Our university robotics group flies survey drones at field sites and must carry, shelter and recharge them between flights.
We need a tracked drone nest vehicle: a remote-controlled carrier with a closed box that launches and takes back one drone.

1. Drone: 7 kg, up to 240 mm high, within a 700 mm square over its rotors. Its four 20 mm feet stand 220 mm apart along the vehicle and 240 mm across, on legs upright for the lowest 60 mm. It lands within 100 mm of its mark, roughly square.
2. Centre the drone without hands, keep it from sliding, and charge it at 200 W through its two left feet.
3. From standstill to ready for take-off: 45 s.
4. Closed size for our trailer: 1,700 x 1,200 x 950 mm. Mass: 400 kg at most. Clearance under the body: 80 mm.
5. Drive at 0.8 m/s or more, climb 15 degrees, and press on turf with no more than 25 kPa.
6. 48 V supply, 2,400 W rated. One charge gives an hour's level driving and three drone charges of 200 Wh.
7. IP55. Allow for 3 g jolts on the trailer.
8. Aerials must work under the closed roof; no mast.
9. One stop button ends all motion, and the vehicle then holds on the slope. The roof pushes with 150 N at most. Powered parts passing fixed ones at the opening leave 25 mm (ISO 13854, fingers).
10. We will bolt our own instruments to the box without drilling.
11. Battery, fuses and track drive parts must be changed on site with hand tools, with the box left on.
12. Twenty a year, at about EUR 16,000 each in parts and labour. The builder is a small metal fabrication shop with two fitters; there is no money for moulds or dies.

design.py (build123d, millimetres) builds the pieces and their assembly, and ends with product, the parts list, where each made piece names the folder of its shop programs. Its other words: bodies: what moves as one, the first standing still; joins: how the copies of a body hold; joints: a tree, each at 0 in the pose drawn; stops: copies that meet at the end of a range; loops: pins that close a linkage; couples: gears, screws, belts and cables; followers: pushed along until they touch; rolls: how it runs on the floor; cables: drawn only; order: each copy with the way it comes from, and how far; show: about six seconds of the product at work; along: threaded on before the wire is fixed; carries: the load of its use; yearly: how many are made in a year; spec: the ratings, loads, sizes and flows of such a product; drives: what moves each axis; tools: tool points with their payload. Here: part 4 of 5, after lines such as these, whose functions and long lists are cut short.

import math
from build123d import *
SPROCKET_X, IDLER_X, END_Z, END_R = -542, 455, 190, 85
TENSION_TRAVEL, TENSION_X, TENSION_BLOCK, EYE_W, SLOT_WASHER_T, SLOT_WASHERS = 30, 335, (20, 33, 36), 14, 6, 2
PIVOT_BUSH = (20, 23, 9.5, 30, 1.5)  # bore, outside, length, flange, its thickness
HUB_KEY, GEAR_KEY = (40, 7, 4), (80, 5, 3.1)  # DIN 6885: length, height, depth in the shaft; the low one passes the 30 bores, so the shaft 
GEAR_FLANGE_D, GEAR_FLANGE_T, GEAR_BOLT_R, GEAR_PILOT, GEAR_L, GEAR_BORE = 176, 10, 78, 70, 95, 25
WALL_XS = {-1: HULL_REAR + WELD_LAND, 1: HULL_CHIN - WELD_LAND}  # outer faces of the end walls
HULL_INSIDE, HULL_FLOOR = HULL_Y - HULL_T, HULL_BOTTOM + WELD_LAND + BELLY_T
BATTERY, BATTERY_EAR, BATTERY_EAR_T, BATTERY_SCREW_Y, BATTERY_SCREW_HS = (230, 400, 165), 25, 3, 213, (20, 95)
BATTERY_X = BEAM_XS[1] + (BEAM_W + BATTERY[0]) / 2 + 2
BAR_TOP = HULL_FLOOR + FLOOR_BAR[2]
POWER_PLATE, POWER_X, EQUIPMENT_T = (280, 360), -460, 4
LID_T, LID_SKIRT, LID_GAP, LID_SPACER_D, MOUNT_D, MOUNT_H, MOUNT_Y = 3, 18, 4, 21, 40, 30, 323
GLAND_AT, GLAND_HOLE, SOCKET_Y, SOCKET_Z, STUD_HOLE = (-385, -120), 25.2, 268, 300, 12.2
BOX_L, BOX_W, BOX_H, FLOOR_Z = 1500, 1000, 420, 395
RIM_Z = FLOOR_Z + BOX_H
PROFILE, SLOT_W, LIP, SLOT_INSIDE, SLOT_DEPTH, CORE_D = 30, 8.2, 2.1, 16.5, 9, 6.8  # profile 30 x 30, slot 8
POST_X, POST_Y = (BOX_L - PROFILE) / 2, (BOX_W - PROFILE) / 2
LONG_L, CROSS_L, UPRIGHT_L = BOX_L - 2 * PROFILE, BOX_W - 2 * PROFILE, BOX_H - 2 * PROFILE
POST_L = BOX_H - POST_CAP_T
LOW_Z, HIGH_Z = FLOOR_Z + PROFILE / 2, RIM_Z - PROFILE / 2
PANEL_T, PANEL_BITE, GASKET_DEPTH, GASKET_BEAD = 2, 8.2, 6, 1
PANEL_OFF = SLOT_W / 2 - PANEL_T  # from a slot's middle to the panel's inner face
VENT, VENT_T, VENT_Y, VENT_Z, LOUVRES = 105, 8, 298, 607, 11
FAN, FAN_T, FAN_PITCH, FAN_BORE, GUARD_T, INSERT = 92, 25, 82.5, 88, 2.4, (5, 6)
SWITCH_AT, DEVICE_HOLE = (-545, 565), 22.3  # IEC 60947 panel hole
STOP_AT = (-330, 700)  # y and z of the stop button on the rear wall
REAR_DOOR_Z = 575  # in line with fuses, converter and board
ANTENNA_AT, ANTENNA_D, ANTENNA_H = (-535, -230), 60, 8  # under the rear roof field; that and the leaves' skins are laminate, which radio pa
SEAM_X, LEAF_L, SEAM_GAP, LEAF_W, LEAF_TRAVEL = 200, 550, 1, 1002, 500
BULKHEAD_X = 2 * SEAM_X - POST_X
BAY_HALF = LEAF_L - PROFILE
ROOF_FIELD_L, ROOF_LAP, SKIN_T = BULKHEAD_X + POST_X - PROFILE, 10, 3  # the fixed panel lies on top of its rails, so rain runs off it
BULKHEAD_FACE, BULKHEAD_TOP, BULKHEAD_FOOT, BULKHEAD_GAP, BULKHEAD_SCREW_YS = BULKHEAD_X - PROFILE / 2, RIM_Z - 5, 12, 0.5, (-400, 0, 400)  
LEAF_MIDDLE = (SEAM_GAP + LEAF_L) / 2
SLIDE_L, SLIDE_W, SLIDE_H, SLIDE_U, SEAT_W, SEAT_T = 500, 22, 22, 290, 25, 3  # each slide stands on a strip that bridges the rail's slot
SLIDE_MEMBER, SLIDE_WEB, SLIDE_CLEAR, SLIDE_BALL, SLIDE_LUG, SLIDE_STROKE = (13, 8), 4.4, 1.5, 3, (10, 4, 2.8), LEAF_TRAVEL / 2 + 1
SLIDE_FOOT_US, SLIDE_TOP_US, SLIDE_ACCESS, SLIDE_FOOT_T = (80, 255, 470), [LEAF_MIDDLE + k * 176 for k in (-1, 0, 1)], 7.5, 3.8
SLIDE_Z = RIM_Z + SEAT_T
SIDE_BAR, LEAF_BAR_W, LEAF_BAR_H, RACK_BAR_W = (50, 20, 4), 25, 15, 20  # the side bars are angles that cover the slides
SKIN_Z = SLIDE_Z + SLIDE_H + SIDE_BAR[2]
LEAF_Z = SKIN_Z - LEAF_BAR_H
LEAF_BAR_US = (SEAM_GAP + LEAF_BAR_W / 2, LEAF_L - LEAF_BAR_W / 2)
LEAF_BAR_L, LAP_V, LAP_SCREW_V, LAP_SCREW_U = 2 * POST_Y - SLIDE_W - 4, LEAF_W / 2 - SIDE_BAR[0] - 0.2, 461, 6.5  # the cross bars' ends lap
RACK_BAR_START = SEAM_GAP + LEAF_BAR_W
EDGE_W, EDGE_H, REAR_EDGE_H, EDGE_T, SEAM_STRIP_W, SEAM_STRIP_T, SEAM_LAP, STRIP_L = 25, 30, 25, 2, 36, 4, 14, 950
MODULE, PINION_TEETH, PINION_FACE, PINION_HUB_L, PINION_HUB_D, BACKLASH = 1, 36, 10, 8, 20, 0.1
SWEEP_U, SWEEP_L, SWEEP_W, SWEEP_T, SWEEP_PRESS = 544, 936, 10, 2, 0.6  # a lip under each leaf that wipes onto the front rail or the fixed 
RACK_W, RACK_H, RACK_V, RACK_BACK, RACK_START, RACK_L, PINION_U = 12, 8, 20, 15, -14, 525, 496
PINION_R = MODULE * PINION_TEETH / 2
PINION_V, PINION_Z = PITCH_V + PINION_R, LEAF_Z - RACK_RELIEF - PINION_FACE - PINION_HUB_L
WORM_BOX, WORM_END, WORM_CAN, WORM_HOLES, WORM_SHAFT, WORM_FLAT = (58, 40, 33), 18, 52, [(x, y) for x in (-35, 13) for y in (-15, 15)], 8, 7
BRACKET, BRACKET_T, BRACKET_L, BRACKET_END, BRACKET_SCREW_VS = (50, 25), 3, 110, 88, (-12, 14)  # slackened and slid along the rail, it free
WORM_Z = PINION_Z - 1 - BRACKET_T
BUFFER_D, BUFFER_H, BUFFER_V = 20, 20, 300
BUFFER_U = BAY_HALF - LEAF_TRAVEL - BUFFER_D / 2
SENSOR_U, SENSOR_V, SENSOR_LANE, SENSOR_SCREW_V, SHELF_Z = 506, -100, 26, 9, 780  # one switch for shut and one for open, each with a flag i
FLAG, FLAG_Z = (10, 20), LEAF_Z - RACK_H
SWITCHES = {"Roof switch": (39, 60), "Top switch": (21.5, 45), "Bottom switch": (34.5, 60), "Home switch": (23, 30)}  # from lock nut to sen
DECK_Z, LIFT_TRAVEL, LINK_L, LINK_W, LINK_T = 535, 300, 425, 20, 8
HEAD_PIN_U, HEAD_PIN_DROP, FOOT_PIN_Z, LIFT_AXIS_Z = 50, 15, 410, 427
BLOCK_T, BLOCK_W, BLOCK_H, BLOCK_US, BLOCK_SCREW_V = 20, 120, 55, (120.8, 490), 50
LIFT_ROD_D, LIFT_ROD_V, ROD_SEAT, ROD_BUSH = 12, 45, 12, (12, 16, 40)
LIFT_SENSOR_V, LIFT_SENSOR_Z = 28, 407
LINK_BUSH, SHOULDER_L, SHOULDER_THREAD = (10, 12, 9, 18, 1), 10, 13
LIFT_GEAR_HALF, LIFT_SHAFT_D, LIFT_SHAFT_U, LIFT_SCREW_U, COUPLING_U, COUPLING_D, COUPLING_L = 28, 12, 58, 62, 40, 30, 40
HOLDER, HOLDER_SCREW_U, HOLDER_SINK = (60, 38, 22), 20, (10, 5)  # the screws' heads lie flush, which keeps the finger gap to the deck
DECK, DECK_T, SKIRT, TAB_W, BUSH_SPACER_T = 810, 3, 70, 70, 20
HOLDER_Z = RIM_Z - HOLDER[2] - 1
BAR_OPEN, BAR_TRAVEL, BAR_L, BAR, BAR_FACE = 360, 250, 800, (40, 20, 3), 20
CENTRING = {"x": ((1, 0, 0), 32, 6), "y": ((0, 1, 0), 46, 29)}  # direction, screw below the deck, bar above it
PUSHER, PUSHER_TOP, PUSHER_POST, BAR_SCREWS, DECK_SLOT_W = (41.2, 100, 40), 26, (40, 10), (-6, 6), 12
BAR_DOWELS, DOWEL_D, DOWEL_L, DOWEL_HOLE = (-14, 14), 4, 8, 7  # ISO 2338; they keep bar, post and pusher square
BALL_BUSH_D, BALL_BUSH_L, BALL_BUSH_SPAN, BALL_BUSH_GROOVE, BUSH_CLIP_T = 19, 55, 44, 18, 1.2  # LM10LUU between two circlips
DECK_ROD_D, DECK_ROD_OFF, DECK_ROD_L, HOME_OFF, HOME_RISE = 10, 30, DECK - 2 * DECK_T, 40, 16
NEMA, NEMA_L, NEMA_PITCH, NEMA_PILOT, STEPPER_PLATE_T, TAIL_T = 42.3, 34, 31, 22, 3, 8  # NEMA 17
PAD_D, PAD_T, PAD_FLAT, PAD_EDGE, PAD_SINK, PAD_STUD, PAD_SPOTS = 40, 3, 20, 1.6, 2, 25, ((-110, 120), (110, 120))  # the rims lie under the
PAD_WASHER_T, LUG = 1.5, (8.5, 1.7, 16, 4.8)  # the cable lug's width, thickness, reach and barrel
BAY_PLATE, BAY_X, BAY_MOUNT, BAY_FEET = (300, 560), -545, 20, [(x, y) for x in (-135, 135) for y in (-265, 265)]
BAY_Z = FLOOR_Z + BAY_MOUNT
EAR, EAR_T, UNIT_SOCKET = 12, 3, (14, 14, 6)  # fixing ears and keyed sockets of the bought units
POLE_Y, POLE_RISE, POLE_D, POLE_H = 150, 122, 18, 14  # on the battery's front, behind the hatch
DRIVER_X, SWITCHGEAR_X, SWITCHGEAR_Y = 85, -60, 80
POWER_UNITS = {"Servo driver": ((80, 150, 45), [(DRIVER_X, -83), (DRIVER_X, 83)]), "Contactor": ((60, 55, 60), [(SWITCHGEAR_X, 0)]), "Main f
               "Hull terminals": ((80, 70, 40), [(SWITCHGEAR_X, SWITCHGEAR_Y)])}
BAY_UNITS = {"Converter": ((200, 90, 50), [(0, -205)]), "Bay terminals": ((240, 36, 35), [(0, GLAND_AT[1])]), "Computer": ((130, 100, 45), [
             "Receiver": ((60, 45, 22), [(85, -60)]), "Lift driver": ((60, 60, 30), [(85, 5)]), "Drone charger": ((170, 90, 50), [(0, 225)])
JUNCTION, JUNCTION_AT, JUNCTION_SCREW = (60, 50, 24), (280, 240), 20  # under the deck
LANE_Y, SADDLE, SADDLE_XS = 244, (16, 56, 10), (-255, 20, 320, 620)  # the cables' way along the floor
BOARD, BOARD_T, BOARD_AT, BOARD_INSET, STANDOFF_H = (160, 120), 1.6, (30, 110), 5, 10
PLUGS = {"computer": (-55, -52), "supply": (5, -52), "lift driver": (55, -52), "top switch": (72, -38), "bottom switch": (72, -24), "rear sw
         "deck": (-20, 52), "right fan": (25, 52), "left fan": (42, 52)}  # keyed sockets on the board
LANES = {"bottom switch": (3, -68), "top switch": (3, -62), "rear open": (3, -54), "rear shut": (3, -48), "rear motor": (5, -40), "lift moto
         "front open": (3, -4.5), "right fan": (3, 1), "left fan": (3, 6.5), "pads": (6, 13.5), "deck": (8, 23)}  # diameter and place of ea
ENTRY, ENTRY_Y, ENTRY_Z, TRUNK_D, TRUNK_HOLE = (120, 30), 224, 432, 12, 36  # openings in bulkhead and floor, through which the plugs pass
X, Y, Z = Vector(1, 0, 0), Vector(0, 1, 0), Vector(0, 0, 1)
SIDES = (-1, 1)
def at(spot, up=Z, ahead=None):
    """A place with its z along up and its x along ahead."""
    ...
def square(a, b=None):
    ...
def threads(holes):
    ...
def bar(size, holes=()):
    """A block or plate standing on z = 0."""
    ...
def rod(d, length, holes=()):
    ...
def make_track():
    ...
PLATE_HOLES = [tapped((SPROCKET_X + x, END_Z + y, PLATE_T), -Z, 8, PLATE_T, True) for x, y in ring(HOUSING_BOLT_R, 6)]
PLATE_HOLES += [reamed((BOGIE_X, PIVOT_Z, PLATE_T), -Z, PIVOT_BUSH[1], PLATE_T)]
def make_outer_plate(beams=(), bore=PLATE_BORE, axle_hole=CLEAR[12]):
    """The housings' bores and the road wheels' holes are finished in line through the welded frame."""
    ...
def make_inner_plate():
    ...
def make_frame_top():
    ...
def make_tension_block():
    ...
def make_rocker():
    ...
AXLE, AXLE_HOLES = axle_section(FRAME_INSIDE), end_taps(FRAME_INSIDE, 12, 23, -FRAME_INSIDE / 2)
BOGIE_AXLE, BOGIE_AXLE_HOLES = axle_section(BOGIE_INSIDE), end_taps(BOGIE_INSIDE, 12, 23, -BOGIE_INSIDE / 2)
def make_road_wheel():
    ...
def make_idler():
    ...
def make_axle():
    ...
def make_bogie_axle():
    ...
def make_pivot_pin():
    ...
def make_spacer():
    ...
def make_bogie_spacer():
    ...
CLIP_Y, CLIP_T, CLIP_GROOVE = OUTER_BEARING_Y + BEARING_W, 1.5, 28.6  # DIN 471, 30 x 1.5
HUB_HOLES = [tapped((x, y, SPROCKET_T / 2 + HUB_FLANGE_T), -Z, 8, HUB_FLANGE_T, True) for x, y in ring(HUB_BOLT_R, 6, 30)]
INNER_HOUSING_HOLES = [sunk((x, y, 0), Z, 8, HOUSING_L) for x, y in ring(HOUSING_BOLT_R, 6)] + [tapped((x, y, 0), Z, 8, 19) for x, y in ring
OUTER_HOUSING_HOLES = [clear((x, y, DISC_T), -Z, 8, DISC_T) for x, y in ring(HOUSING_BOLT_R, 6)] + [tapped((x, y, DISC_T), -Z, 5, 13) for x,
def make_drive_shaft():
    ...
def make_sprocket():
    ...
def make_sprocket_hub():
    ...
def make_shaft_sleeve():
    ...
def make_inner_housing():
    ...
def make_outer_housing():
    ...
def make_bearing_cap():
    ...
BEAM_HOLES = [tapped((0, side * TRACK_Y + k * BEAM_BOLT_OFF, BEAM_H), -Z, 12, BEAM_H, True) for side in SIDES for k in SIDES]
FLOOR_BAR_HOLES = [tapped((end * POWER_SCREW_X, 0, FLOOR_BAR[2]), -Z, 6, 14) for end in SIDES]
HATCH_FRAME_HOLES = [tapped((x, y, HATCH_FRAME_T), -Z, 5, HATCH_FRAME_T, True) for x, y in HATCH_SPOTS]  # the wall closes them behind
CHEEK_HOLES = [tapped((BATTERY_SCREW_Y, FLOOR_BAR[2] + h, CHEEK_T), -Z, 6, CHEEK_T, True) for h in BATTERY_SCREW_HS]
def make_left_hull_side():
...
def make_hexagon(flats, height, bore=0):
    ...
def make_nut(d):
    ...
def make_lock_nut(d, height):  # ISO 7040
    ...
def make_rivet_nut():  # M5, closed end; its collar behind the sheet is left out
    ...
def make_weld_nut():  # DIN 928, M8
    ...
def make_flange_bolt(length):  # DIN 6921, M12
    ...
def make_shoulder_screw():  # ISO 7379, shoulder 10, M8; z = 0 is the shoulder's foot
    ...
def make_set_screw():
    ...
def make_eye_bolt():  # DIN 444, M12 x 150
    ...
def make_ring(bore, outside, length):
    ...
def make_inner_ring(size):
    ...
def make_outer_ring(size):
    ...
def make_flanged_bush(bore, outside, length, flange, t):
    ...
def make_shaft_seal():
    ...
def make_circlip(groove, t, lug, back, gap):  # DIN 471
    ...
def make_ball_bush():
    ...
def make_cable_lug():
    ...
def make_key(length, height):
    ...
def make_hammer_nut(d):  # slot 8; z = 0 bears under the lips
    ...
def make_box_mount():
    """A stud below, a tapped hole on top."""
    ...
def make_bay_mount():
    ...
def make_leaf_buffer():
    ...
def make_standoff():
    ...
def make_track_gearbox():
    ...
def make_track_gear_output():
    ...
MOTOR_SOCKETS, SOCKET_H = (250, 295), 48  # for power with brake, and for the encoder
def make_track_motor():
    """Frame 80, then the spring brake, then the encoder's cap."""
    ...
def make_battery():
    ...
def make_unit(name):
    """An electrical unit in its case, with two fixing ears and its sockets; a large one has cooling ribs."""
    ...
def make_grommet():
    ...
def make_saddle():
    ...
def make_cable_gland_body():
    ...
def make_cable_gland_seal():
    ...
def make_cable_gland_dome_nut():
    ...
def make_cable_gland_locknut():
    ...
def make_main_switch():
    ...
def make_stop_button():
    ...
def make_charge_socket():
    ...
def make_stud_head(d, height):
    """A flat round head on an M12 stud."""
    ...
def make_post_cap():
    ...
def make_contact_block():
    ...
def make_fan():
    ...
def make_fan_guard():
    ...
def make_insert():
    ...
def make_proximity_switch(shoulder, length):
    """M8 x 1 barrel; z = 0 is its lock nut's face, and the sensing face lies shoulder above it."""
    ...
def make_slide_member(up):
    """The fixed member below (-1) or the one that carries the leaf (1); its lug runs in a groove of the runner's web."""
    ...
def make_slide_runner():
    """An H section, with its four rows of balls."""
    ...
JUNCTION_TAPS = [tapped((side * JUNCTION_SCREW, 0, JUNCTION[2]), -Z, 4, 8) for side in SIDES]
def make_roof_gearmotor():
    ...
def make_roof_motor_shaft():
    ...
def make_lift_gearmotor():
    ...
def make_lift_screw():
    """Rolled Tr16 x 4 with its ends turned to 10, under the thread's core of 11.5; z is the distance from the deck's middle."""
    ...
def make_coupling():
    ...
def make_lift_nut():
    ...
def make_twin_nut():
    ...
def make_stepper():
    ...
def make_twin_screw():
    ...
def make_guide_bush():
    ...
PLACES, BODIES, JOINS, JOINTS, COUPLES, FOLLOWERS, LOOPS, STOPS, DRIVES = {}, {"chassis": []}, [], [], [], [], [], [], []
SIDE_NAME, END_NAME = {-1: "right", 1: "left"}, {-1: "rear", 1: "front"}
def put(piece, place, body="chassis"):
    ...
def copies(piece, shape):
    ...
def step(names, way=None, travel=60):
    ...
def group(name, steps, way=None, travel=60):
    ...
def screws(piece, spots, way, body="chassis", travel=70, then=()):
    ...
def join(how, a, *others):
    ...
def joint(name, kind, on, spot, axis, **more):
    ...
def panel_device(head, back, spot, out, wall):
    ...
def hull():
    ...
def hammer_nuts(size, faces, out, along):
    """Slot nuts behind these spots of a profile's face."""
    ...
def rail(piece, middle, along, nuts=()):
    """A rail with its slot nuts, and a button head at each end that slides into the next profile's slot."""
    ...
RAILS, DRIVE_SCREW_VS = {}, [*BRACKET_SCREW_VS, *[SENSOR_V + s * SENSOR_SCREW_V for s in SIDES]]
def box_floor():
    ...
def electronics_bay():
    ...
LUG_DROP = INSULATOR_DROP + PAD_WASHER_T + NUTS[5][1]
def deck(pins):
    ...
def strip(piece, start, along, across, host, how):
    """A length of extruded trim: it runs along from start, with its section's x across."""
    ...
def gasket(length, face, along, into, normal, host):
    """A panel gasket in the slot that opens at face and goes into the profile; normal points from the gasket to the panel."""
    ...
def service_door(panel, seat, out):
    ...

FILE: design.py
def walls():
    posts = {(x, y): put("Post", at((x * POST_X, y * POST_Y, FLOOR_Z))) for x in SIDES for y in SIDES}
    order = [step(posts.values(), Z)]
    wall, vents = POST_X + PANEL_OFF, [s * VENT_Y for s in SIDES]
    panel = lambda piece, out, reach: step(put(piece, at(out * (reach + PANEL_OFF) + Z * PANEL_Z, out, Z.cross(out))), Z, BOX_H)
    # The left cover opens the way to the lift and the roof drives, the rear one to the fuses and the electronics
    order += group("left wall", [panel("Left panel", Y, POST_Y), *service_door("Left panel", Vector(SEAM_X, POST_Y + SLOT_W / 2, PANEL_Z), Y)], Z, BOX_H)
    order += group("right wall", [panel("Right panel", -Y, POST_Y), *panel_device("Main switch", "Switch contacts", (SWITCH_AT[0], -POST_Y - SLOT_W / 2, SWITCH_AT[1]), -Y, PANEL_T)], Z, BOX_H)
    order += group("rear wall", [panel("Rear panel", -X, POST_X), *panel_device("Stop button", "Stop contacts", (-POST_X - SLOT_W / 2, *STOP_AT), -X, PANEL_T),
                                 *service_door("Rear panel", Vector(-POST_X - SLOT_W / 2, 0, REAR_DOOR_Z), -X)], Z, BOX_H)
    steps, corners = [panel("Front panel", X, POST_X)], lambda x, y: [(x, y + u, VENT_Z + w) for u, w in square(FAN_PITCH)]
    for s, y in zip(SIDES, vents):
        grille, inserts = put("Vent grille", at((wall + PANEL_T, y, VENT_Z), X, Y)), screws("Insert M4", corners(wall + PANEL_T, y), -X)
        join("press", grille, *inserts["put"])
        steps += group(f"{SIDE_NAME[s]} vent", [step(grille), inserts], X) + [step(put(piece, at((x, y, VENT_Z), -X, Y)), -X) for piece, x in (("Fan", wall), ("Fan guard", wall - FAN_T))]
        steps.append(screws("Cap screw M4x35", corners(wall - FAN_T - GUARD_T, y), -X))
    order += group("front wall", steps, Z, BOX_H)
    bulkhead, seal = put("Bulkhead", Location()), put("Entry seal", at((BULKHEAD_FACE - PANEL_T, ENTRY_Y, ENTRY_Z), -X))
    join("glue", bulkhead, seal)
    order += group("bulkhead", [step(bulkhead), step(seal, -X)], Z, BOX_H)

    def drive_nuts(end):
        return hammer_nuts(5, [(SEAM_X + end * BAY_HALF, end * v, HIGH_Z) for v in DRIVE_SCREW_VS], -X * end, Y)

    tops = {}
    for s in SIDES:
        us = [end * u for end in SIDES for u in SLIDE_FOOT_US]
        RAILS["high", "side", s], tops[s] = rail("Long rail", (0, s * POST_Y, HIGH_Z), X, hammer_nuts(4, [(SEAM_X + u, s * POST_Y, RIM_Z) for u in us], Z, X))
    RAILS["bulkhead"], built = rail("Cross rail", (BULKHEAD_X, 0, HIGH_Z), Y, drive_nuts(-1) + hammer_nuts(5, [(BULKHEAD_FACE, y, HIGH_Z) for y in BULKHEAD_SCREW_YS], -X, Y))
    steps = group("bulkhead rail", built) + [part for s in SIDES for part in group(f"{SIDE_NAME[s]} top rail", tops[s], X, 450)]
    steps.append(step([nut for s in SIDES for nut in hammer_nuts(5, [(x + u * HOLDER_SCREW_U, s * CROSS_L / 2, HIGH_Z) for x, y in GUIDE_SPOTS if y * s > 0 for u in SIDES], -Y * s, X)], X, 850))
    order += group("top frame", steps, Z) + [screws("Button screw M5x10", [(BULKHEAD_FACE - PANEL_T, y, HIGH_Z) for y in BULKHEAD_SCREW_YS], -X)]
    join("glue", bulkhead, "Floor-1", RAILS["bulkhead"])  # polymer sealant; a bead of it also closes the gap at both ends, and the frame's slots and joints behind it
    for end in SIDES:
        RAILS["high", "end", end], built = rail("Cross rail", (end * POST_X, 0, HIGH_Z), Y, drive_nuts(1) if end > 0 else ())
        order += group(f"{END_NAME[end]} top rail", built, Z)
    caps = {spot: put("Post cap", at((spot[0] * POST_X, spot[1] * POST_Y, FLOOR_Z + POST_L))) for spot in posts}
    for spot, cap in caps.items():
        join("press", cap, posts[spot])
    covers = [strip("Roof slot cover", (ROOF_X - ROOF_FIELD_L / 2, s * POST_Y, RIM_Z), X, Y, RAILS["high", "side", s], "snap") for s in SIDES]
    covers.append(strip("Cross slot cover", (-POST_X, -CROSS_L / 2, RIM_Z), Y, -X, RAILS["high", "end", -1], "snap"))
    order += [step(caps.values(), Z), step(covers, Z, 20)]
    for kind, out, along, reach, length in [(kind, way * s, along, reach, length) for kind, way, along, reach, length in (("side", Y, X, POST_Y, LONG_L), ("end", X, Y, POST_X, CROSS_L)) for s in SIDES]:
        s, middle, covers = round(out.X + out.Y), out * reach + Z * PANEL_Z, []
        for k, level in zip(SIDES, ("low", "high")):
            post = posts[(k, s) if kind == "side" else (s, k)]
            order += [gasket(length, middle + Z * k * UPRIGHT_L / 2, along, Z * k, out, RAILS[level, kind, s]), gasket(UPRIGHT_L, middle + along * k * length / 2, Z, along * k, out, post)]
            face = middle + out * PROFILE / 2
            covers += [strip("Long slot cover" if kind == "side" else "Cross slot cover", face + Z * k * (HIGH_Z - PANEL_Z) - along * length / 2, along, out.cross(along), RAILS[level, kind, s], "snap"),
                       strip("Post slot cover", face + along * k * (length + PROFILE) / 2 - Z * BOX_H / 2, Z, out.cross(Z), post, "snap")]
        order.append(step(covers, out, 20))
    for s in SIDES:
        holders = [(x, s * (CROSS_L - HOLDER[1]) / 2, HOLDER_Z) for x, y in GUIDE_SPOTS if y * s > 0]
        order += [step([put("Guide holder", at(spot, Z, X * s)) for spot in holders], Z),
                  screws("Cap screw M5x40", [(x + u * HOLDER_SCREW_U, s * (CROSS_L / 2 - HOLDER[1] + HOLDER_SINK[1]), HIGH_Z) for x, _, _ in holders for u in SIDES], -Y * s)]
    return order


def leaf(end):
    """The rear leaf and its drive are the front ones, turned about the seam's middle."""
    name, out, left = f"{END_NAME[end]} leaf", X * end, Y * end
    spot = lambda u, v, z: Vector(SEAM_X, 0, z) + out * u + left * v
    runners, spindle, shaft_at = {s: f"{name} runner {s + 2}" for s in SIDES}, f"{name} pinion", lambda z: at(spot(PINION_U, PINION_V, z), Z, -left)
    motor, pinion = [put("Roof gearmotor", shaft_at(WORM_Z)), put("Roof motor shaft", shaft_at(WORM_Z), spindle)], put("Pinion", shaft_at(PINION_Z), spindle)
    steps = [step(put("Motor bracket", at(spot(BAY_HALF, BRACKET_END, WORM_Z + BRACKET_T), -left, -out))), step(motor, -Z),
             screws("Cap screw M4x8", [spot(PINION_U + y, PINION_V - x, WORM_Z + BRACKET_T) for x, y in WORM_HOLES], Z),
             step(pinion, Z), screws("Set screw M4x6", [spot(PINION_U, PINION_V - WORM_FLAT + WORM_SHAFT / 2 - 6, PINION_Z + PINION_HUB_L / 2)], -left, spindle)]
    order = group(f"{name} drive", steps, Z, 150)
    order += group(f"{name} switches", [step(put("Sensor shelf", at(spot(BAY_HALF, SENSOR_V, SHELF_Z), Z, out))), step([put("Roof switch", at(spot(SENSOR_U, SENSOR_V + s * SENSOR_LANE, SHELF_Z))) for s in SIDES], -Z)], Z)
    order.append(screws("Button screw M5x10", [spot(BAY_HALF - BRACKET_T, v, HIGH_Z) for v in DRIVE_SCREW_VS], -out))
    slides = [[put(piece, at(spot(SLIDE_U, s * POST_Y, SLIDE_Z), Z, out), body) for piece, body in (("Slide channel", "chassis"), ("Slide runner", runners[s]), ("Slide bar", name))] for s in SIDES]
    order += [step([put("Slide seat", at(spot(SLIDE_U, s * POST_Y, RIM_Z), Z, out)) for s in SIDES], Z), *[step(members, Z) for members in slides],
              screws("Cap screw M4x12", [spot(u, s * POST_Y, SLIDE_Z + SLIDE_FOOT_T) for u in SLIDE_FOOT_US for s in SIDES], Z)]
    seam_bar, outer_bar = (put(piece, at(spot(u, 0, LEAF_Z), Z, out), name) for piece, u in zip(("Leaf seam bar", "Leaf outer bar"), LEAF_BAR_US))
    side_bars = [put("Leaf side bar", at(spot(LEAF_MIDDLE - s * (LEAF_L - SEAM_GAP) / 2, s * LEAF_W / 2, SKIN_Z), out * s, -left * s), name) for s in SIDES]
    rack_bar, rack = put("Leaf rack bar", at(spot(RACK_BAR_START, RACK_V, LEAF_Z), out, left), name), put("Rack", at(spot(0, 0, LEAF_Z), Z, out), name)
    buffers = screws("Leaf buffer", [spot(BUFFER_U, s * BUFFER_V, LEAF_Z) for s in SIDES], Z, name)["put"]
    sweep = put("Leaf sweep" if end > 0 else "Rear sweep", at(spot(SWEEP_U, SWEEP_L / 2, LEAF_Z), -left, out), name)
    shut_flag, open_flag = (put(piece, at(spot(u, SENSOR_V + s * SENSOR_LANE, FLAG_Z), Z, out), name) for piece, u, s in (("Sensor flag", SENSOR_U, -1), ("Open flag", SENSOR_U - LEAF_TRAVEL, 1)))
    join("glue", sweep, outer_bar)
    join("glue", open_flag, seam_bar)
    steps = [step(seam_bar), step(rack_bar, out), step(outer_bar, out), *[screws("Countersunk screw M5x35", [spot(u, RACK_V, LEAF_Z + LEAF_BAR_H / 2)], way, name) for u, way in ((SEAM_GAP, -out), (LEAF_L, out))],
             step(side_bars, Z), screws("Countersunk screw M4x12", [spot(u, s * LAP_SCREW_V, SKIN_Z) for u in LAP_US for s in SIDES], Z, name),
             step(rack, -Z), screws("Countersunk screw M4x20", [spot(u, RACK_V, SKIN_Z) for u in SLIDE_TOP_US], Z, name), step(buffers, -Z), step([sweep, open_flag], -Z)]
    order += group(f"{name} frame", steps, Z)
    if end < 0:  # the front leaf is slid forward to let the rack down
        order[-1]["aside"] = {copy: (20 * math.pi * MODULE, 0, 0) for copy in BODIES["front leaf"]}
    order += [screws("Countersunk screw M4x10", [spot(u, s * POST_Y, SKIN_Z) for u in SLIDE_TOP_US for s in SIDES], Z, name)]
    skin = put("Leaf skin", at(spot(LEAF_MIDDLE, 0, SKIN_Z), Z, out), name)
    if end > 0:
        edge = put("Front edge", at(spot(LEAF_L + EDGE_T, LEAF_W / 2, SKIN_Z + SKIN_T + EDGE_T), -Y, -X), name)
    else:
        edge = put("Rear edge", at(spot(LEAF_L + EDGE_T / 2, 0, SKIN_Z + SKIN_T + 1 - REAR_EDGE_H)), name)
    join("glue", skin, seam_bar, outer_bar, rack_bar, *side_bars, shut_flag)  # structural acrylic tape, which is cut to reach the screws under the skin
    join("glue", edge, outer_bar)
    order += group(f"{name} skin", [step(skin), step(shut_flag, -Z)], Z) + [step(edge, out)]
    joint(name, "slide", "chassis", spot(SLIDE_U, 0, SLIDE_Z + SLIDE_H / 2), out, range=[0, LEAF_TRAVEL])
    for s, members in zip(SIDES, slides):  # the leaf's member draws the runner out by its lug; the stop that takes it back in is left out
        joint(runners[s], "slide", "chassis", spot(SLIDE_U, s * POST_Y, SLIDE_Z + SLIDE_H / 2), out, range=[0, SLIDE_STROKE])
        FOLLOWERS.append({"joint": runners[s], "between": members[1:], "toward": -1})
    joint(spindle, "hinge", "chassis", spot(PINION_U, PINION_V, FLAG_Z), Z)
    COUPLES.append({"follows": spindle, "drive": name, "ratio": math.degrees(1 / PINION_R), "between": [pinion, rack]})
    STOPS.append({"joint": name, "at": LEAF_TRAVEL, "between": [buffers[0], RAILS["high", "end", 1] if end > 0 else RAILS["bulkhead"]]})
    DRIVES.append({"joint": name, "by": motor, "rated": 100, "peak": 120, "speed": 50})
    return order


def roof():
    fillers = [put("Seam filler", at((SEAM_X, s * POST_Y, RIM_Z))) for s in SIDES]
    for s, filler in zip(SIDES, fillers):
        join("glue", filler, RAILS["high", "side", s])
    panel, aerial = put("Roof panel", at((ROOF_X, 0, RIM_Z))), put("Aerial", at((*ANTENNA_AT, RIM_Z), -Z))
    join("glue", panel, aerial, RAILS["bulkhead"], RAILS["high", "end", -1], *[RAILS["high", "side", s] for s in SIDES])  # on an unbroken bead of polymer sealant
    order = [*group("roof panel", [step(panel), step(aerial, -Z)], Z), step(fillers, Z)] + leaf(1) + leaf(-1)
    seam = put("Seam strip", at((SEAM_X + SEAM_LAP - SEAM_STRIP_W, STRIP_L / 2, SKIN_Z + SKIN_T), -Y, X), "rear leaf")
    join("glue", seam, "Leaf skin-2")
    return order + [step(seam, Z)]


ORDER = hull()
floor_steps, head_pins = box_floor()
ORDER += floor_steps + electronics_bay() + deck(head_pins) + walls() + roof()

# ======== Cables
# Their plugs, and the ties that hold them every 200 mm, are left out

CABLES, UNIT_SOCKETS = [], {}


def cable(d, *corners, finish="black rubber", on="chassis", origin=(0, 0, 0)):
    """Straight runs between corners, each bent on four diameters; a body's name among them carries the corners after it."""
    spots, through = [], []
    for corner in corners:
        if isinstance(corner, str):
            on = corner
        else:
            spots.append((on, Vector(origin) + Vector(corner)))
    ways = [(b - a).normalized() for (_, a), (_, b) in zip(spots, spots[1:])]
    for (body, spot), into, away in zip(spots, ways[:1] + ways, ways + ways[-1:]):
        back = 4 * d * math.tan(math.radians(into.get_angle(away)) / 2)
        for point, way in ((spot - into * back, into), (spot + away * back, away)):
            if not through or (point - Vector(through[-1][1])).length > 0.5:
                through.append([body, tuple(point), tuple(way)])
    CABLES.append({"d": d, "finish": finish, "through": through})


def top_of(unit, x, y=0, copy=0):
    """A socket on top of a unit, x and y from its middle."""
    plate, units = ((POWER_X, 0, BAR_TOP), POWER_UNITS) if unit in POWER_UNITS else ((BAY_X, 0, BAY_Z), BAY_UNITS)
    size, spots = units[unit]
    UNIT_SOCKETS.setdefault(unit, set()).add((x, y))
    return Vector(plate) + Vector(spots[copy]) + Vector(x, y, EQUIPMENT_T + size[2] + UNIT_SOCKET[2])


def plug(name):
    return Vector(BAY_X, 0, BAY_Z + EQUIPMENT_T + STANDOFF_H + BOARD_T) + Vector(BOARD_AT) + Vector(PLUGS[name])


def over(spot, z):
    return Vector(spot.X, spot.Y, z)


def arch(d, a, b, z, **more):
    cable(d, a, over(a, z), over(b, z), b, **more)


def hull_wiring():
    pole_x, pole_z, red = BATTERY_X + (BATTERY[0] + POLE_H) / 2, BAR_TOP + POLE_RISE, {"finish": "red rubber"}
    for side, unit, look in ((-1, "Main fuse", red), (1, "Hull terminals", {})):  # 25 mm2, round the battery and over its cheeks and the cross beams
        end = top_of(unit, 25)
        cable(10, (pole_x, side * (POLE_Y + POLE_D / 2), pole_z), (pole_x, side * 265, pole_z), (-60, side * 265, pole_z), (-190, side * 112, 235), (-440, side * 112, 235), over(end, 235), end, **look)
    links = {"origin": (POWER_X + SWITCHGEAR_X, 0, BAR_TOP + 22), **red}
    cable(10, (-40, -SWITCHGEAR_Y, 0), (-80, -SWITCHGEAR_Y, 0), (-80, 0, 0), (-30, 0, 0), **links)  # fuse to contactor
    cable(10, (30, 0, 0), (80, 0, 0), (80, SWITCHGEAR_Y, 0), (40, SWITCHGEAR_Y, 0), **links)  # contactor to terminals
    arch(4, top_of("Main fuse", -30), top_of("Hull terminals", -30, -25), 215, **red)
    arch(4, top_of("Contactor", 10), top_of("Hull terminals", 10, -25), 222)
    for copy, side in enumerate(SIDES):
        arch(9, top_of("Hull terminals", -10, side * 12), top_of("Servo driver", -30, 0, copy), 275)
        power, encoder = (Vector(SPROCKET_X + x, side * (HULL_INSIDE + 41.5 - GEAR_L), END_Z + SOCKET_H) for x in MOTOR_SOCKETS)
        arch(10, top_of("Servo driver", 10, side * 57.5, copy), power, 305, finish="orange rubber")
        arch(6, top_of("Servo driver", -30, side * 57.5, copy), encoder, 284, finish="green rubber")
    end = top_of("Hull terminals", -30, 25)
    cable(7, (WALL_XS[-1] + 14, SOCKET_Y, SOCKET_Z), (end.X, SOCKET_Y, SOCKET_Z), over(end, SOCKET_Z), end)  # charge socket
    start, end = top_of("Hull terminals", 20, 25), top_of("Bay terminals", 50)
    cable(TRUNK_D, start, over(start, 255), (-370, 20, 255), (*GLAND_AT, 255), (*GLAND_AT, 530), over(end, 530), end)  # trunk; unplugged, it draws out of the floor with its grommet


def bay_wiring():
    terminal = lambda x: top_of("Bay terminals", x)
    for x in (-40, -20):
        arch(7, terminal(x), top_of("Converter", x, 20), 506)
    arch(5, terminal(-100), top_of("Computer", -40, -25), 492)
    arch(6, terminal(-75), top_of("Drone charger", -75, -20), 525)
    arch(4, terminal(105), top_of("Receiver", 20), 480)
    arch(6, terminal(65), top_of("Lift driver", -20), 488)
    arch(7, terminal(17), top_of("Stop relay", 0), 565)
    arch(5, terminal(35), plug("supply"), 482)
    arch(4, top_of("Computer", 50, -12), top_of("Receiver", -12, 13), 502)
    arch(4, top_of("Computer", -20, 35), top_of("Drone charger", -45, -20), 540)
    for side, end in zip(SIDES, (top_of("Receiver", -12, -12), top_of("Computer", 10, -25))):  # the aerial's two leads
        start = Vector(ANTENNA_AT[0], ANTENNA_AT[1] + side * 2, RIM_Z - ANTENNA_H)
        cable(3, start, over(start, 740), over(end, 640), end)
    arch(4, top_of("Computer", 35, 35), plug("computer"), 490)
    arch(4, top_of("Lift driver", 0, 15), plug("lift driver"), 475)
    cable(5, terminal(0), over(terminal(0), SWITCH_AT[1]), (SWITCH_AT[0], 42 - POST_Y - PANEL_OFF, SWITCH_AT[1]))
    stop = terminal(-60)
    cable(7, stop, over(stop, STOP_AT[1]), (stop.X, *STOP_AT), (42 - POST_X - PANEL_OFF, *STOP_AT))


def nest_wiring():
    def lane(name, start, high):
        """From a socket to the bulkhead's seal: the cable's diameter, its corners so far, and its y."""
        d, y, drop = LANES[name][0], LANE_Y + LANES[name][1], BULKHEAD_FACE - 36
        return d, [start, over(start, high), (start.X, y, high), (drop, y, high), (drop, y, ENTRY_Z)], y

    def floor_lane(name, start, high):
        """On through the seal, and down to the floor's saddles."""
        d, way, y = lane(name, start, high)
        z = FLOOR_Z + d / 2 + 0.2
        return d, [*way, (BULKHEAD_FACE + 12, y, ENTRY_Z), (SADDLE_XS[0] - 25, y, z)], y, z

    motor_v, motor_z, switch_z = PINION_V - WORM_END + WORM_BOX[0] + WORM_CAN, WORM_Z - WORM_BOX[2] / 2, SHELF_Z + SWITCHES["Roof switch"][0] - SWITCHES["Roof switch"][1]
    d, way, y = lane("rear motor", plug("rear motor"), 500)
    x = SEAM_X - PINION_U
    cable(d, *way, (x - 24, y, ENTRY_Z), (x - 24, y, 690), (x, -motor_v - 45, 690), (x, -motor_v - 45, motor_z), (x, -motor_v, motor_z))
    d, way, y, z = floor_lane("front motor", plug("front motor"), 490)
    x = SEAM_X + PINION_U
    cable(d, *way, (x, y, z), (x, y, motor_z), (x, motor_v, motor_z))
    for s, state in zip(SIDES, ("shut", "open")):  # a leaf's two switches share a plug
        v, pin = SENSOR_V + s * SENSOR_LANE, Y * -s * 2.5
        d, way, y = lane(f"rear {state}", plug("rear switch") + pin, 528 + 3 * s)
        x, high = SEAM_X - SENSOR_U, 722 - 8 * s
        cable(d, *way, (x - 29, y, ENTRY_Z), (x - 29, y, high), (x, -v, high), (x, -v, switch_z))
        d, way, y, z = floor_lane(f"front {state}", plug("front switch") + pin, 514 + 3 * s)
        x, high = SEAM_X + SENSOR_U, 690 + 8 * s
        cable(d, *way, (x, y, z), (x, y, high), (x, v, high), (x, v, switch_z))
    d, way, y, z = floor_lane("lift motor", top_of("Lift driver", 18), 562)
    cable(d, *way, (60, y, z), (130, y, LIFT_AXIS_Z + 2), (SEAM_X, y, LIFT_AXIS_Z + 2), (SEAM_X, 168, LIFT_AXIS_Z + 2))
    for side in SIDES:
        name, fan_x = f"{SIDE_NAME[side]} fan", POST_X + PANEL_OFF - FAN_T / 2
        d, way, y, z = floor_lane(name, plug(name), 494 + 4 * side)
        cable(d, *way, (fan_x - 10, y, z), (fan_x - 10, y, 500), (fan_x, side * VENT_Y, 500), (fan_x, side * VENT_Y, VENT_Z - FAN / 2))
    behind, z = lambda switch: BLOCK_T + SWITCHES[switch][1] - SWITCHES[switch][0], LIFT_SENSOR_Z
    d, way, y = lane("bottom switch", plug("bottom switch"), 540)
    x = SEAM_X - BLOCK_US[1] - behind("Bottom switch")
    cable(d, *way, (x, y, ENTRY_Z), (x - 12, 60, z), (x - 12, LIFT_SENSOR_V, z), (x, LIFT_SENSOR_V, z))
    d, way, y, low = floor_lane("top switch", plug("top switch"), 548)
    x = SEAM_X - BLOCK_US[0] + behind("Top switch")
    cable(d, *way, (-230, 95, low), (x + 16, 95, low), (x + 16, -LIFT_SENSOR_V, z), (x, -LIFT_SENSOR_V, z))
    box_x, box_z = SEAM_X + JUNCTION_AT[0] - JUNCTION[0] / 2, DECK_Z - DECK_T - JUNCTION[2] / 2
    for name, start, high, turn in (("deck", plug("deck"), 535, 45), ("pads", top_of("Drone charger", 60, -30), 520, 55)):  # slack loops, which the deck draws up
        d, way, y, z = floor_lane(name, start, high)
        cable(d, *way, (SADDLE_XS[0] + turn, y, z), (SADDLE_XS[0] + turn + 85, y + 120, z + 2), (20, y + 120, z + 10), "lift", (190, y - 50, 455), (box_x - 90, y - 20, 460), (box_x - 40, y - 20, box_z), (box_x, y - 20, box_z))


def deck_wiring():
    under = {"on": "lift", "origin": (SEAM_X, 0, DECK_Z)}
    (u, v), bottom, low, out = JUNCTION_AT, -DECK_T - JUNCTION[2], -SKIRT - 6, DECK / 2 + SWITCHES["Home switch"][1] - SWITCHES["Home switch"][0]
    drop_x, drop_y = CENTRING["x"][1], CENTRING["y"][1]
    cable(4, (u + 20, v - 15, bottom), (u + 20, v - 15, low), (DECK / 2 + 30, v - 15, low), (DECK / 2 + 30, -50, low), (DECK / 2 + 30, -50, -drop_x), (DECK / 2 + 30, -NEMA / 2, -drop_x), **under)
    cable(3, (u + 20, v, bottom), (u + 20, v, low), (out + 14, v, low), (out + 14, v, HOME_RISE - drop_x), (out + 14, HOME_OFF, HOME_RISE - drop_x), (out, HOME_OFF, HOME_RISE - drop_x), **under)
    cable(4, (u - 20, v + 15, bottom), (u - 20, v + 15, low - 12), (0, DECK / 2 - 50, low - 12), (0, DECK / 2 + 30, low - 12), (0, DECK / 2 + 30, -drop_y - NEMA / 2), **under)
    cable(3, (u, v + 18, bottom), (u, v + 18, low), (120, DECK / 2 - 50, low), (120, out + 14, low), (120, out + 14, HOME_RISE - drop_y), (HOME_OFF, out + 14, HOME_RISE - drop_y), (HOME_OFF, out, HOME_RISE - drop_y), **under)
    ((rear_x, y), (front_x, _)), z, past = PAD_SPOTS, -LUG_DROP - LUG[3] / 2, BAR_OPEN + PUSHER[0] / 2 + 12
    cable(3, (u, v - JUNCTION[1] / 2, z), (u, y, z), (front_x + LUG[2], y, z), finish="red rubber", **under)
    cable(3, (u, v + JUNCTION[1] / 2, z), (u, past, z), (rear_x + 45, past, z), (rear_x + 45, y, z), (rear_x + LUG[2], y, z), **under)  # round the end of the pusher's way


hull_wiring()
bay_wiring()
nest_wiring()
deck_wiring()


if __name__ == "__main__":
    assembly = Compound(children=[
        *copies("Outer plate", make_outer_plate()),  # Outer plate
        *copies("Inner plate", make_inner_plate()),  # Inner plate
        *copies("Frame top", make_frame_top()),  # Frame top
        *copies("Tension block", make_tension_block()),  # Tension block
        *copies("Rocker", make_rocker()),  # Rocker
        *copies("Road wheel", make_road_wheel()),  # Road wheel
        *copies("Idler", make_idler()),  # Idler
        *copies("Axle", make_axle()),  # Axle
        *copies("Bogie axle", make_bogie_axle()),  # Bogie axle
        *copies("Pivot pin", make_pivot_pin()),  # Pivot pin
        *copies("Spacer", make_spacer()),  # Spacer
        *copies("Bogie spacer", make_bogie_spacer()),  # Bogie spacer
        *copies("Drive shaft", make_drive_shaft()),  # Drive shaft
        *copies("Sprocket", make_sprocket()),  # Sprocket
        *copies("Sprocket hub", make_sprocket_hub()),  # Sprocket hub
        *copies("Shaft sleeve", make_shaft_sleeve()),  # Shaft sleeve
        *copies("Inner housing", make_inner_housing()),  # Inner housing
        *copies("Outer housing", make_outer_housing()),  # Outer housing
        *copies("Bearing cap", make_bearing_cap()),  # Bearing cap
        *copies("Left hull side", make_left_hull_side()),  # Left hull side
        *copies("Right hull side", make_right_hull_side()),  # Right hull side
        *copies("Belly", make_belly()),  # Belly
        *copies("Cross beam", make_cross_beam()),  # Cross beam
        *copies("Hull lid", make_hull_lid()),  # Hull lid
        *copies("Lid gasket", make_lid_gasket()),  # Lid gasket
        *copies("Floor bar", make_floor_bar()),  # Floor bar
        *copies("Battery rail", make_battery_rail()),  # Battery rail
        *copies("Battery cheek", make_battery_cheek()),  # Battery cheek
        *copies("Hatch frame", make_hatch_frame()),  # Hatch frame
        *copies("Hatch", make_hatch()),  # Hatch
        *copies("Hatch gasket", make_hatch_gasket()),  # Hatch gasket
        *copies("Power plate", make_power_plate()),  # Power plate
        *copies("Bay plate", make_bay_plate()),  # Bay plate
        *copies("Controller board", make_controller_board()),  # Controller board
        *copies("Entry seal", make_entry_seal()),  # Entry seal
        *copies("Floor", make_floor()),  # Floor
        *copies("Bearer", make_bearer()),  # Bearer
        *copies("Stringer", make_stringer()),  # Stringer
        *copies("Outrigger", make_outrigger()),  # Outrigger
        *copies("Side trim", make_side_trim()),  # Side trim
        *copies("End trim", make_end_trim()),  # End trim
        *copies("Corner cleat", make_corner_cleat()),  # Corner cleat
        *copies("Post", make_post()),  # Post
        *copies("Long rail", make_long_rail()),  # Long rail
        *copies("Cross rail", make_cross_rail()),  # Cross rail
        *copies("Long slot cover", make_slot_cover(LONG_L)),  # Long slot cover
        *copies("Cross slot cover", make_slot_cover(CROSS_L)),  # Cross slot cover
        *copies("Post slot cover", make_slot_cover(POST_L)),  # Post slot cover
        *copies("Roof slot cover", make_slot_cover(ROOF_FIELD_L)),  # Roof slot cover
        *copies("Long gasket", make_panel_gasket(LONG_L)),  # Long gasket
        *copies("Cross gasket", make_panel_gasket(CROSS_L)),  # Cross gasket
        *copies("Short gasket", make_panel_gasket(UPRIGHT_L)),  # Short gasket
        *copies("Left panel", make_left_panel()),  # Left panel
        *copies("Right panel", make_right_panel()),  # Right panel
        *copies("Front panel", make_front_panel()),  # Front panel
        *copies("Rear panel", make_rear_panel()),  # Rear panel
        *copies("Bulkhead", make_bulkhead()),  # Bulkhead
        *copies("Service cover", make_service_cover()),  # Service cover
        *copies("Service gasket", make_service_gasket()),  # Service gasket
        *copies("Roof panel", make_roof_panel()),  # Roof panel
        *copies("Vent grille", make_vent_grille()),  # Vent grille
        *copies("Leaf side bar", make_leaf_side_bar()),  # Leaf side bar
        *copies("Leaf rack bar", make_leaf_rack_bar()),  # Leaf rack bar
        *copies("Leaf outer bar", make_leaf_outer_bar()),  # Leaf outer bar
        *copies("Leaf seam bar", make_leaf_seam_bar()),  # Leaf seam bar
        *copies("Leaf skin", make_leaf_skin()),  # Leaf skin
        *copies("Front edge", make_front_edge()),  # Front edge
        *copies("Rear edge", make_rear_edge()),  # Rear edge
        *copies("Seam strip", make_seam_strip()),  # Seam strip
        *copies("Leaf sweep", make_leaf_sweep(1)),  # Leaf sweep
        *copies("Rear sweep", make_leaf_sweep(-1)),  # Rear sweep
        *copies("Slide seat", make_slide_seat()),  # Slide seat
        *copies("Seam filler", make_seam_filler()),  # Seam filler
        *copies("Sensor flag", make_sensor_flag()),  # Sensor flag
        *copies("Open flag", make_sensor_flag(LEAF_Z)),  # Open flag
        *copies("Rack", make_rack()),  # Rack
        *copies("Pinion", make_pinion()),  # Pinion
        *copies("Motor bracket", make_motor_bracket()),  # Motor bracket
        *copies("Sensor shelf", make_sensor_shelf()),  # Sensor shelf
        *copies("Lift block", make_lift_block()),  # Lift block
        *copies("Lift carriage", make_lift_carriage()),  # Lift carriage
        *copies("Lift rod", make_lift_rod()),  # Lift rod
        *copies("Lift link", make_lift_link()),  # Lift link
        *copies("Guide shaft", make_guide_shaft()),  # Guide shaft
        *copies("Guide holder", make_guide_holder()),  # Guide holder
        *copies("Rod buffer", make_rod_buffer()),  # Rod buffer
        *copies("Stop ring", make_stop_ring()),  # Stop ring
        *copies("Deck", make_deck()),  # Deck
        *copies("Deck beam", make_deck_beam()),  # Deck beam
        *copies("Bush spacer", make_bush_spacer()),  # Bush spacer
        *copies("Stepper plate", make_stepper_plate()),  # Stepper plate
        *copies("Pusher", make_pusher()),  # Pusher
        *copies("Pusher post x", make_pusher_post("x")),  # Pusher post x
        *copies("Pusher post y", make_pusher_post("y")),  # Pusher post y
        *copies("Tail bearing", make_tail_bearing()),  # Tail bearing
        *copies("Deck rod", make_deck_rod()),  # Deck rod
        *copies("Centring bar", make_centring_bar()),  # Centring bar
        *copies("Bar shoe x", make_bar_shoe("x")),  # Bar shoe x
        *copies("Bar shoe y", make_bar_shoe("y")),  # Bar shoe y
        *copies("Charging pad", make_charging_pad()),  # Charging pad
        *copies("Pad insulator", make_pad_insulator()),  # Pad insulator
        *copies("Track", make_track()),  # Track
        *copies("Track gearbox", make_track_gearbox()),  # Track gearbox
        *copies("Track gear output", make_track_gear_output()),  # Track gear output
        *copies("Track motor", make_track_motor()),  # Track motor
        *copies("Battery", make_battery()),  # Battery
        *copies("Servo driver", make_unit("Servo driver")),  # Servo driver
        *copies("Contactor", make_unit("Contactor")),  # Contactor
        *copies("Main fuse", make_unit("Main fuse")),  # Main fuse
        *copies("Hull terminals", make_unit("Hull terminals")),  # Hull terminals
        *copies("Converter", make_unit("Converter")),  # Converter
        *copies("Drone charger", make_unit("Drone charger")),  # Drone charger
        *copies("Computer", make_unit("Computer")),  # Computer
        *copies("Receiver", make_unit("Receiver")),  # Receiver
        *copies("Lift driver", make_unit("Lift driver")),  # Lift driver

        *copies("Stop relay", make_unit("Stop relay")),  # Stop relay
        *copies("Bay terminals", make_unit("Bay terminals")),  # Bay terminals
        *copies("Junction box", bar(JUNCTION, JUNCTION_TAPS)),  # Junction box
        *copies("Cable saddle", make_saddle()),  # Cable saddle
        *copies("Grommet", make_grommet()),  # Grommet
        *copies("Roof gearmotor", make_roof_gearmotor()),  # Roof gearmotor
        *copies("Roof motor shaft", make_roof_motor_shaft()),  # Roof motor shaft
        *copies("Slide channel", make_slide_member(-1)),  # Slide channel
        *copies("Slide runner", make_slide_runner()),  # Slide runner
        *copies("Slide bar", make_slide_member(1)),  # Slide bar
        *copies("Lift gearmotor", make_lift_gearmotor()),  # Lift gearmotor
        *copies("Lift motor shaft", rod(LIFT_SHAFT_D, 2 * LIFT_SHAFT_U)),  # Lift motor shaft
        *copies("Right lift screw", make_lift_screw()),  # Right lift screw
        *copies("Right lift nut", make_lift_nut()),  # Right lift nut
        *copies("Left lift screw", make_lift_screw()),  # Left lift screw
        *copies("Left lift nut", make_lift_nut()),  # Left lift nut
        *copies("Coupling", make_coupling()),  # Coupling
        *copies("Stepper", make_stepper()),  # Stepper
        *copies("Twin screw", make_twin_screw()),  # Twin screw
        *copies("Right twin nut", make_twin_nut()),  # Right twin nut
        *copies("Left twin nut", make_twin_nut()),  # Left twin nut
        *copies("Guide bush", make_guide_bush()),  # Guide bush
        *copies("Ball bush", make_ball_bush()),  # Ball bush
        *copies("Bush circlip", make_circlip(BALL_BUSH_GROOVE, BUSH_CLIP_T, 3.9, 2.5, 3.6)),  # Bush circlip
        *copies("Rod bush", make_ring(ROD_BUSH[0] + 0.05, *ROD_BUSH[1:])),  # Rod bush
        *copies("Link bush", make_flanged_bush(*LINK_BUSH)),  # Link bush
        *copies("Pivot bush", make_flanged_bush(*PIVOT_BUSH)),  # Pivot bush
        *copies("Bearing 6200 inner", make_inner_ring("6200")),  # Bearing 6200 inner
        *copies("Bearing 6200 outer", make_outer_ring("6200")),  # Bearing 6200 outer
        *copies("Bearing 6204 inner", make_inner_ring("6204")),  # Bearing 6204 inner
        *copies("Bearing 6204 outer", make_outer_ring("6204")),  # Bearing 6204 outer
        *copies("Bearing 6206 inner", make_inner_ring("6206")),  # Bearing 6206 inner
        *copies("Bearing 6206 outer", make_outer_ring("6206")),  # Bearing 6206 outer
        *copies("Shaft seal", make_shaft_seal()),  # Shaft seal
        *copies("Circlip", make_circlip(CLIP_GROOVE, CLIP_T, 5, 3.5, 4.2)),  # Circlip
        *copies("Key 40", make_key(*HUB_KEY[:2])),  # Key 40
        *copies("Key 80", make_key(*GEAR_KEY[:2])),  # Key 80
        *copies("Dowel", rod(DOWEL_D, DOWEL_L)),  # Dowel
        *copies("Eye bolt", make_eye_bolt()),  # Eye bolt
        *copies("Slot washer", make_ring(13, 30, SLOT_WASHER_T)),  # Slot washer
        *copies("Flange bolt M12x25", make_flange_bolt(25)),  # Flange bolt M12x25
        *copies("Flange bolt M12x50", make_flange_bolt(50)),  # Flange bolt M12x50
        *copies("Shoulder screw", make_shoulder_screw()),  # Shoulder screw
        *copies("Nut M12", make_nut(12)),  # Nut M12
        *copies("Nut M5", make_nut(5)),  # Nut M5
        *copies("Lock nut M5", make_lock_nut(5, 6.2)),  # Lock nut M5
        *copies("Lock nut M6", make_lock_nut(6, 7)),  # Lock nut M6
        *copies("Rivet nut", make_rivet_nut()),  # Rivet nut
        *copies("Lid spacer", make_ring(8.4, LID_SPACER_D, LID_GAP)),  # Lid spacer
        *copies("Cable lug", make_cable_lug()),  # Cable lug
        *copies("Weld nut", make_weld_nut()),  # Weld nut
        *copies("Hammer nut M4", make_hammer_nut(4)),  # Hammer nut M4
        *copies("Hammer nut M5", make_hammer_nut(5)),  # Hammer nut M5
        *copies("Pad washer", make_ring(5.3, 18, PAD_WASHER_T)),  # Pad washer
        *copies("Box mount", make_box_mount()),  # Box mount
        *copies("Bay mount", make_bay_mount()),  # Bay mount
        *copies("Leaf buffer", make_leaf_buffer()),  # Leaf buffer
        *copies("Post cap", make_post_cap()),  # Post cap
        *copies("Standoff", make_standoff()),  # Standoff
        *copies("Cable gland body", make_cable_gland_body()),  # Cable gland body
        *copies("Cable gland seal", make_cable_gland_seal()),  # Cable gland seal
        *copies("Cable gland dome nut", make_cable_gland_dome_nut()),  # Cable gland dome nut
        *copies("Cable gland locknut", make_cable_gland_locknut()),  # Cable gland locknut
        *copies("Main switch", make_main_switch()),  # Main switch
        *copies("Switch contacts", make_contact_block()),  # Switch contacts
        *copies("Stop button", make_stop_button()),  # Stop button
        *copies("Stop contacts", make_contact_block()),  # Stop contacts
        *copies("Charge socket", make_charge_socket()),  # Charge socket
        *copies("Socket nut", make_hexagon(27, 5, 22)),  # Socket nut
        *copies("Breather", make_stud_head(17, 7)),  # Breather
        *copies("Aerial", rod(ANTENNA_D, ANTENNA_H)),  # Aerial
        *copies("Thin nut", make_hexagon(15, 3, 12)),  # Thin nut
        *copies("Fan", make_fan()),  # Fan
        *copies("Fan guard", make_fan_guard()),  # Fan guard
        *copies("Insert M4", make_insert()),  # Insert M4
        *copies("Roof switch", make_proximity_switch(*SWITCHES["Roof switch"])),  # Roof switch
        *copies("Top switch", make_proximity_switch(*SWITCHES["Top switch"])),  # Top switch
        *copies("Bottom switch", make_proximity_switch(*SWITCHES["Bottom switch"])),  # Bottom switch
        *copies("Home switch", make_proximity_switch(*SWITCHES["Home switch"])),  # Home switch
        *copies("Set screw M4x6", make_set_screw()),  # Set screw M4x6
        *copies("Button screw M4x8", make_screw("ISO7380", 4, 8)),  # Button screw M4x8
        *copies("Button screw M5x10", make_screw("ISO7380", 5, 10)),  # Button screw M5x10
        *copies("Button screw M5x12", make_screw("ISO7380", 5, 12)),  # Button screw M5x12
        *copies("Button screw M5x16", make_screw("ISO7380", 5, 16)),  # Button screw M5x16
        *copies("Button screw M8x20", make_screw("ISO7380", 8, 20)),  # Button screw M8x20
        *copies("Cap screw M3x6", make_screw("ISO4762", 3, 6)),  # Cap screw M3x6
        *copies("Cap screw M3x10", make_screw("ISO4762", 3, 10)),  # Cap screw M3x10
        *copies("Cap screw M3x12", make_screw("ISO4762", 3, 12)),  # Cap screw M3x12
        *copies("Cap screw M4x8", make_screw("ISO4762", 4, 8)),  # Cap screw M4x8
        *copies("Cap screw M4x12", make_screw("ISO4762", 4, 12)),  # Cap screw M4x12
        *copies("Cap screw M4x35", make_screw("ISO4762", 4, 35)),  # Cap screw M4x35
        *copies("Cap screw M5x12", make_screw("ISO4762", 5, 12)),  # Cap screw M5x12
        *copies("Cap screw M5x16", make_screw("ISO4762", 5, 16)),  # Cap screw M5x16
        *copies("Cap screw M5x20", make_screw("ISO4762", 5, 20)),  # Cap screw M5x20
        *copies("Cap screw M5x25", make_screw("ISO4762", 5, 25)),  # Cap screw M5x25
        *copies("Cap screw M5x30", make_screw("ISO4762", 5, 30)),  # Cap screw M5x30
        *copies("Cap screw M5x40", make_screw("ISO4762", 5, 40)),  # Cap screw M5x40
        *copies("Cap screw M5x65", make_screw("ISO4762", 5, 65)),  # Cap screw M5x65
        *copies("Cap screw M6x12", make_screw("ISO4762", 6, 12)),  # Cap screw M6x12
        *copies("Cap screw M6x16", make_screw("ISO4762", 6, 16)),  # Cap screw M6x16
        *copies("Cap screw M8x16", make_screw("ISO4762", 8, 16)),  # Cap screw M8x16
        *copies("Cap screw M8x20", make_screw("ISO4762", 8, 20)),  # Cap screw M8x20
        *copies("Cap screw M8x25", make_screw("ISO4762", 8, 25)),  # Cap screw M8x25
        *copies("Cap screw M8x30", make_screw("ISO4762", 8, 30)),  # Cap screw M8x30
        *copies("Cap screw M8x60", make_screw("ISO4762", 8, 60)),  # Cap screw M8x60
        *copies("Countersunk screw M3x6", make_screw("ISO10642", 3, 6)),  # Countersunk screw M3x6
        *copies("Countersunk screw M4x10", make_screw("ISO10642", 4, 10)),  # Countersunk screw M4x10
        *copies("Countersunk screw M4x12", make_screw("ISO10642", 4, 12)),  # Countersunk screw M4x12
        *copies("Countersunk screw M4x20", make_screw("ISO10642", 4, 20)),  # Countersunk screw M4x20
        *copies("Countersunk screw M5x35", make_screw("ISO10642", 5, 35)),  # Countersunk screw M5x35
        *copies("Countersunk screw M8x65", make_screw("ISO10642", 8, 65)),  # Countersunk screw M8x65
    ])


# ======== Product

STEEL, SHAFT_STEEL, ROD_STEEL, EPDM = "mild steel S235", "steel C45", "hardened shaft steel", "rubber EPDM"
ALU, SHEET_ALU, PROFILE_ALU = "aluminium 6061-T6", "aluminium 5052-H32", "aluminium 6063-T6"
ACETAL, LAMINATE = "acetal (POM)", "phenolic laminate"
WHITE, WALL, ROOF, GREY, BLACK = "#e3e1ee paint", "#efece4 paint", "#cbc8be paint", "#474d52 paint", "#2b2b2c paint"
ANODISED, ZINC, RUBBER, BLUE = "aluminium", "zinc steel", "black rubber", "#1f62a8 plastic"
TRACK_DRIVE = "servo gearmotor 48 V 1 kW 3000 rpm, with encoder, spring brake 4 N m and 30:1 right-angle gearbox, hollow shaft 25"
GLAND = "cable gland M25 x 1.5, cable 9 to 17 mm, nylon, IP68"
MAIN_SWITCH = "main switch: maintained selector for a 22 mm hole, 2 NO contacts, 60 V 10 A"
STOP_SWITCH = "latching stop button for a 22 mm hole, head 40 mm, twist release, 2 NC contacts, 60 V 10 A"
ROOF_DRIVE = "worm gear motor 24 V 30 rpm, 1.8 N m at 0.8 A, 58 x 40, shaft 8 x 22"
ROOF_SLIDE = "industrial telescopic ball rail 22 x 22 x 500, three hardened steel members with end stops, full extension, 1000 N a pair lying flat"
LIFT_DRIVE = "worm gear motor 24 V 100 W, 300 rpm, 3.2 N m, two 12 mm shafts"
CENTRING_DRIVE = "NEMA 17 stepper motor 0.84 A 0.28 N m, 34 long, with twin lead screw Tr8x2 x 821, left and right hand, self-locking, and two nuts"


def made(name, material, finish, **more):
    return name, {"folder": name.lower().replace(" ", "_"), "material": material, "finish": finish, **more}


def bought(name, what, material=None, finish=None, grams=None, **more):
    return name, {key: value for key, value in {"bought": what, "material": material, "finish": finish, "grams": grams, **more}.items() if value}


PIECES = dict([
    made("Outer plate", STEEL, WHITE, threads=threads(PLATE_HOLES)),
    made("Inner plate", STEEL, WHITE, threads=threads(PLATE_HOLES)),
    made("Frame top", STEEL, WHITE),
    made("Tension block", STEEL, WHITE),
    made("Rocker", STEEL, BLACK),
    made("Road wheel", SHAFT_STEEL, BLACK),
    made("Idler", SHAFT_STEEL, BLACK),
    made("Axle", SHAFT_STEEL, ZINC, threads=threads(AXLE_HOLES)),
    made("Bogie axle", SHAFT_STEEL, ZINC, threads=threads(BOGIE_AXLE_HOLES)),
    made("Pivot pin", SHAFT_STEEL, ZINC, threads=threads(BOGIE_AXLE_HOLES)),
    made("Spacer", SHAFT_STEEL, ZINC),
    made("Bogie spacer", SHAFT_STEEL, ZINC),
    made("Drive shaft", SHAFT_STEEL, ZINC),
    made("Sprocket", "wear steel 450 HB", BLACK),
    made("Sprocket hub", SHAFT_STEEL, ZINC, threads=threads(HUB_HOLES)),
    made("Shaft sleeve", SHAFT_STEEL, ZINC),
    made("Inner housing", ALU, BLACK, threads=threads(INNER_HOUSING_HOLES)),
    made("Outer housing", ALU, BLACK, threads=threads(OUTER_HOUSING_HOLES)),
    made("Bearing cap", ALU, BLACK),
    made("Left hull side", STEEL, BLACK),
    made("Right hull side", STEEL, BLACK),
    made("Belly", STEEL, BLACK),
    made("Cross beam", STEEL, BLACK, threads=threads(BEAM_HOLES)),
    made("Hull lid", SHEET_ALU, BLACK),
    made("Lid gasket", "foam", RUBBER),
    made("Floor bar", STEEL, BLACK, threads=threads(FLOOR_BAR_HOLES)),
    made("Battery rail", STEEL, BLACK),
    made("Battery cheek", STEEL, BLACK, threads=threads(CHEEK_HOLES)),
    made("Hatch frame", STEEL, BLACK, threads=threads(HATCH_FRAME_HOLES)),
    made("Hatch", SHEET_ALU, BLACK),
    made("Hatch gasket", "foam", RUBBER),
    made("Power plate", SHEET_ALU, ANODISED, threads=threads(POWER_HOLES)),
    made("Bay plate", SHEET_ALU, ANODISED, threads=threads(BAY_HOLES)),
    made("Controller board", "FR4", "green plastic"),
    made("Entry seal", EPDM, RUBBER),
    made("Floor", SHEET_ALU, ANODISED),
    made("Bearer", ALU, ANODISED, threads=threads(BEARER_HOLES)),
    made("Stringer", ALU, ANODISED, threads=threads(STRINGER_HOLES)),
    made("Outrigger", ALU, ANODISED, threads=threads(OUTRIGGER_HOLES)),
    made("Side trim", ALU, WHITE),
    made("End trim", ALU, WHITE),
    made("Corner cleat", PROFILE_ALU, ANODISED, threads=threads(CLEAT_HOLES)),
    made("Post", PROFILE_ALU, ANODISED),
    made("Long rail", PROFILE_ALU, ANODISED, threads=threads(LONG_RAIL_HOLES)),
    made("Cross rail", PROFILE_ALU, ANODISED, threads=threads(CROSS_RAIL_HOLES)),
    made("Long slot cover", "PVC", BLUE, flexible=True),
    made("Cross slot cover", "PVC", BLUE, flexible=True),
    made("Post slot cover", "PVC", BLUE, flexible=True),
    made("Roof slot cover", "PVC", BLUE, flexible=True),
    made("Long gasket", EPDM, RUBBER),
    made("Cross gasket", EPDM, RUBBER),
    made("Short gasket", EPDM, RUBBER),
    made("Left panel", SHEET_ALU, WALL),
    made("Right panel", SHEET_ALU, WALL),
    made("Front panel", SHEET_ALU, WALL),
    made("Rear panel", SHEET_ALU, WALL),
    made("Bulkhead", SHEET_ALU, ANODISED),
    made("Service cover", SHEET_ALU, WALL),
    made("Service gasket", "foam", RUBBER),
    made("Roof panel", LAMINATE, ROOF),
    made("Vent grille", "PA12", "#a9abad plastic"),
    made("Leaf side bar", PROFILE_ALU, ROOF),
    made("Leaf rack bar", ALU, ROOF, threads=threads(RACK_BAR_HOLES)),
    made("Leaf outer bar", ALU, ROOF, threads=threads(OUTER_BAR_HOLES)),
    made("Leaf seam bar", ALU, ROOF, threads=threads(SEAM_BAR_HOLES)),
    made("Leaf skin", LAMINATE, ROOF),
    made("Front edge", PROFILE_ALU, GREY),
    made("Rear edge", PROFILE_ALU, GREY),
    made("Seam strip", EPDM, "#4a4843 rubber"),
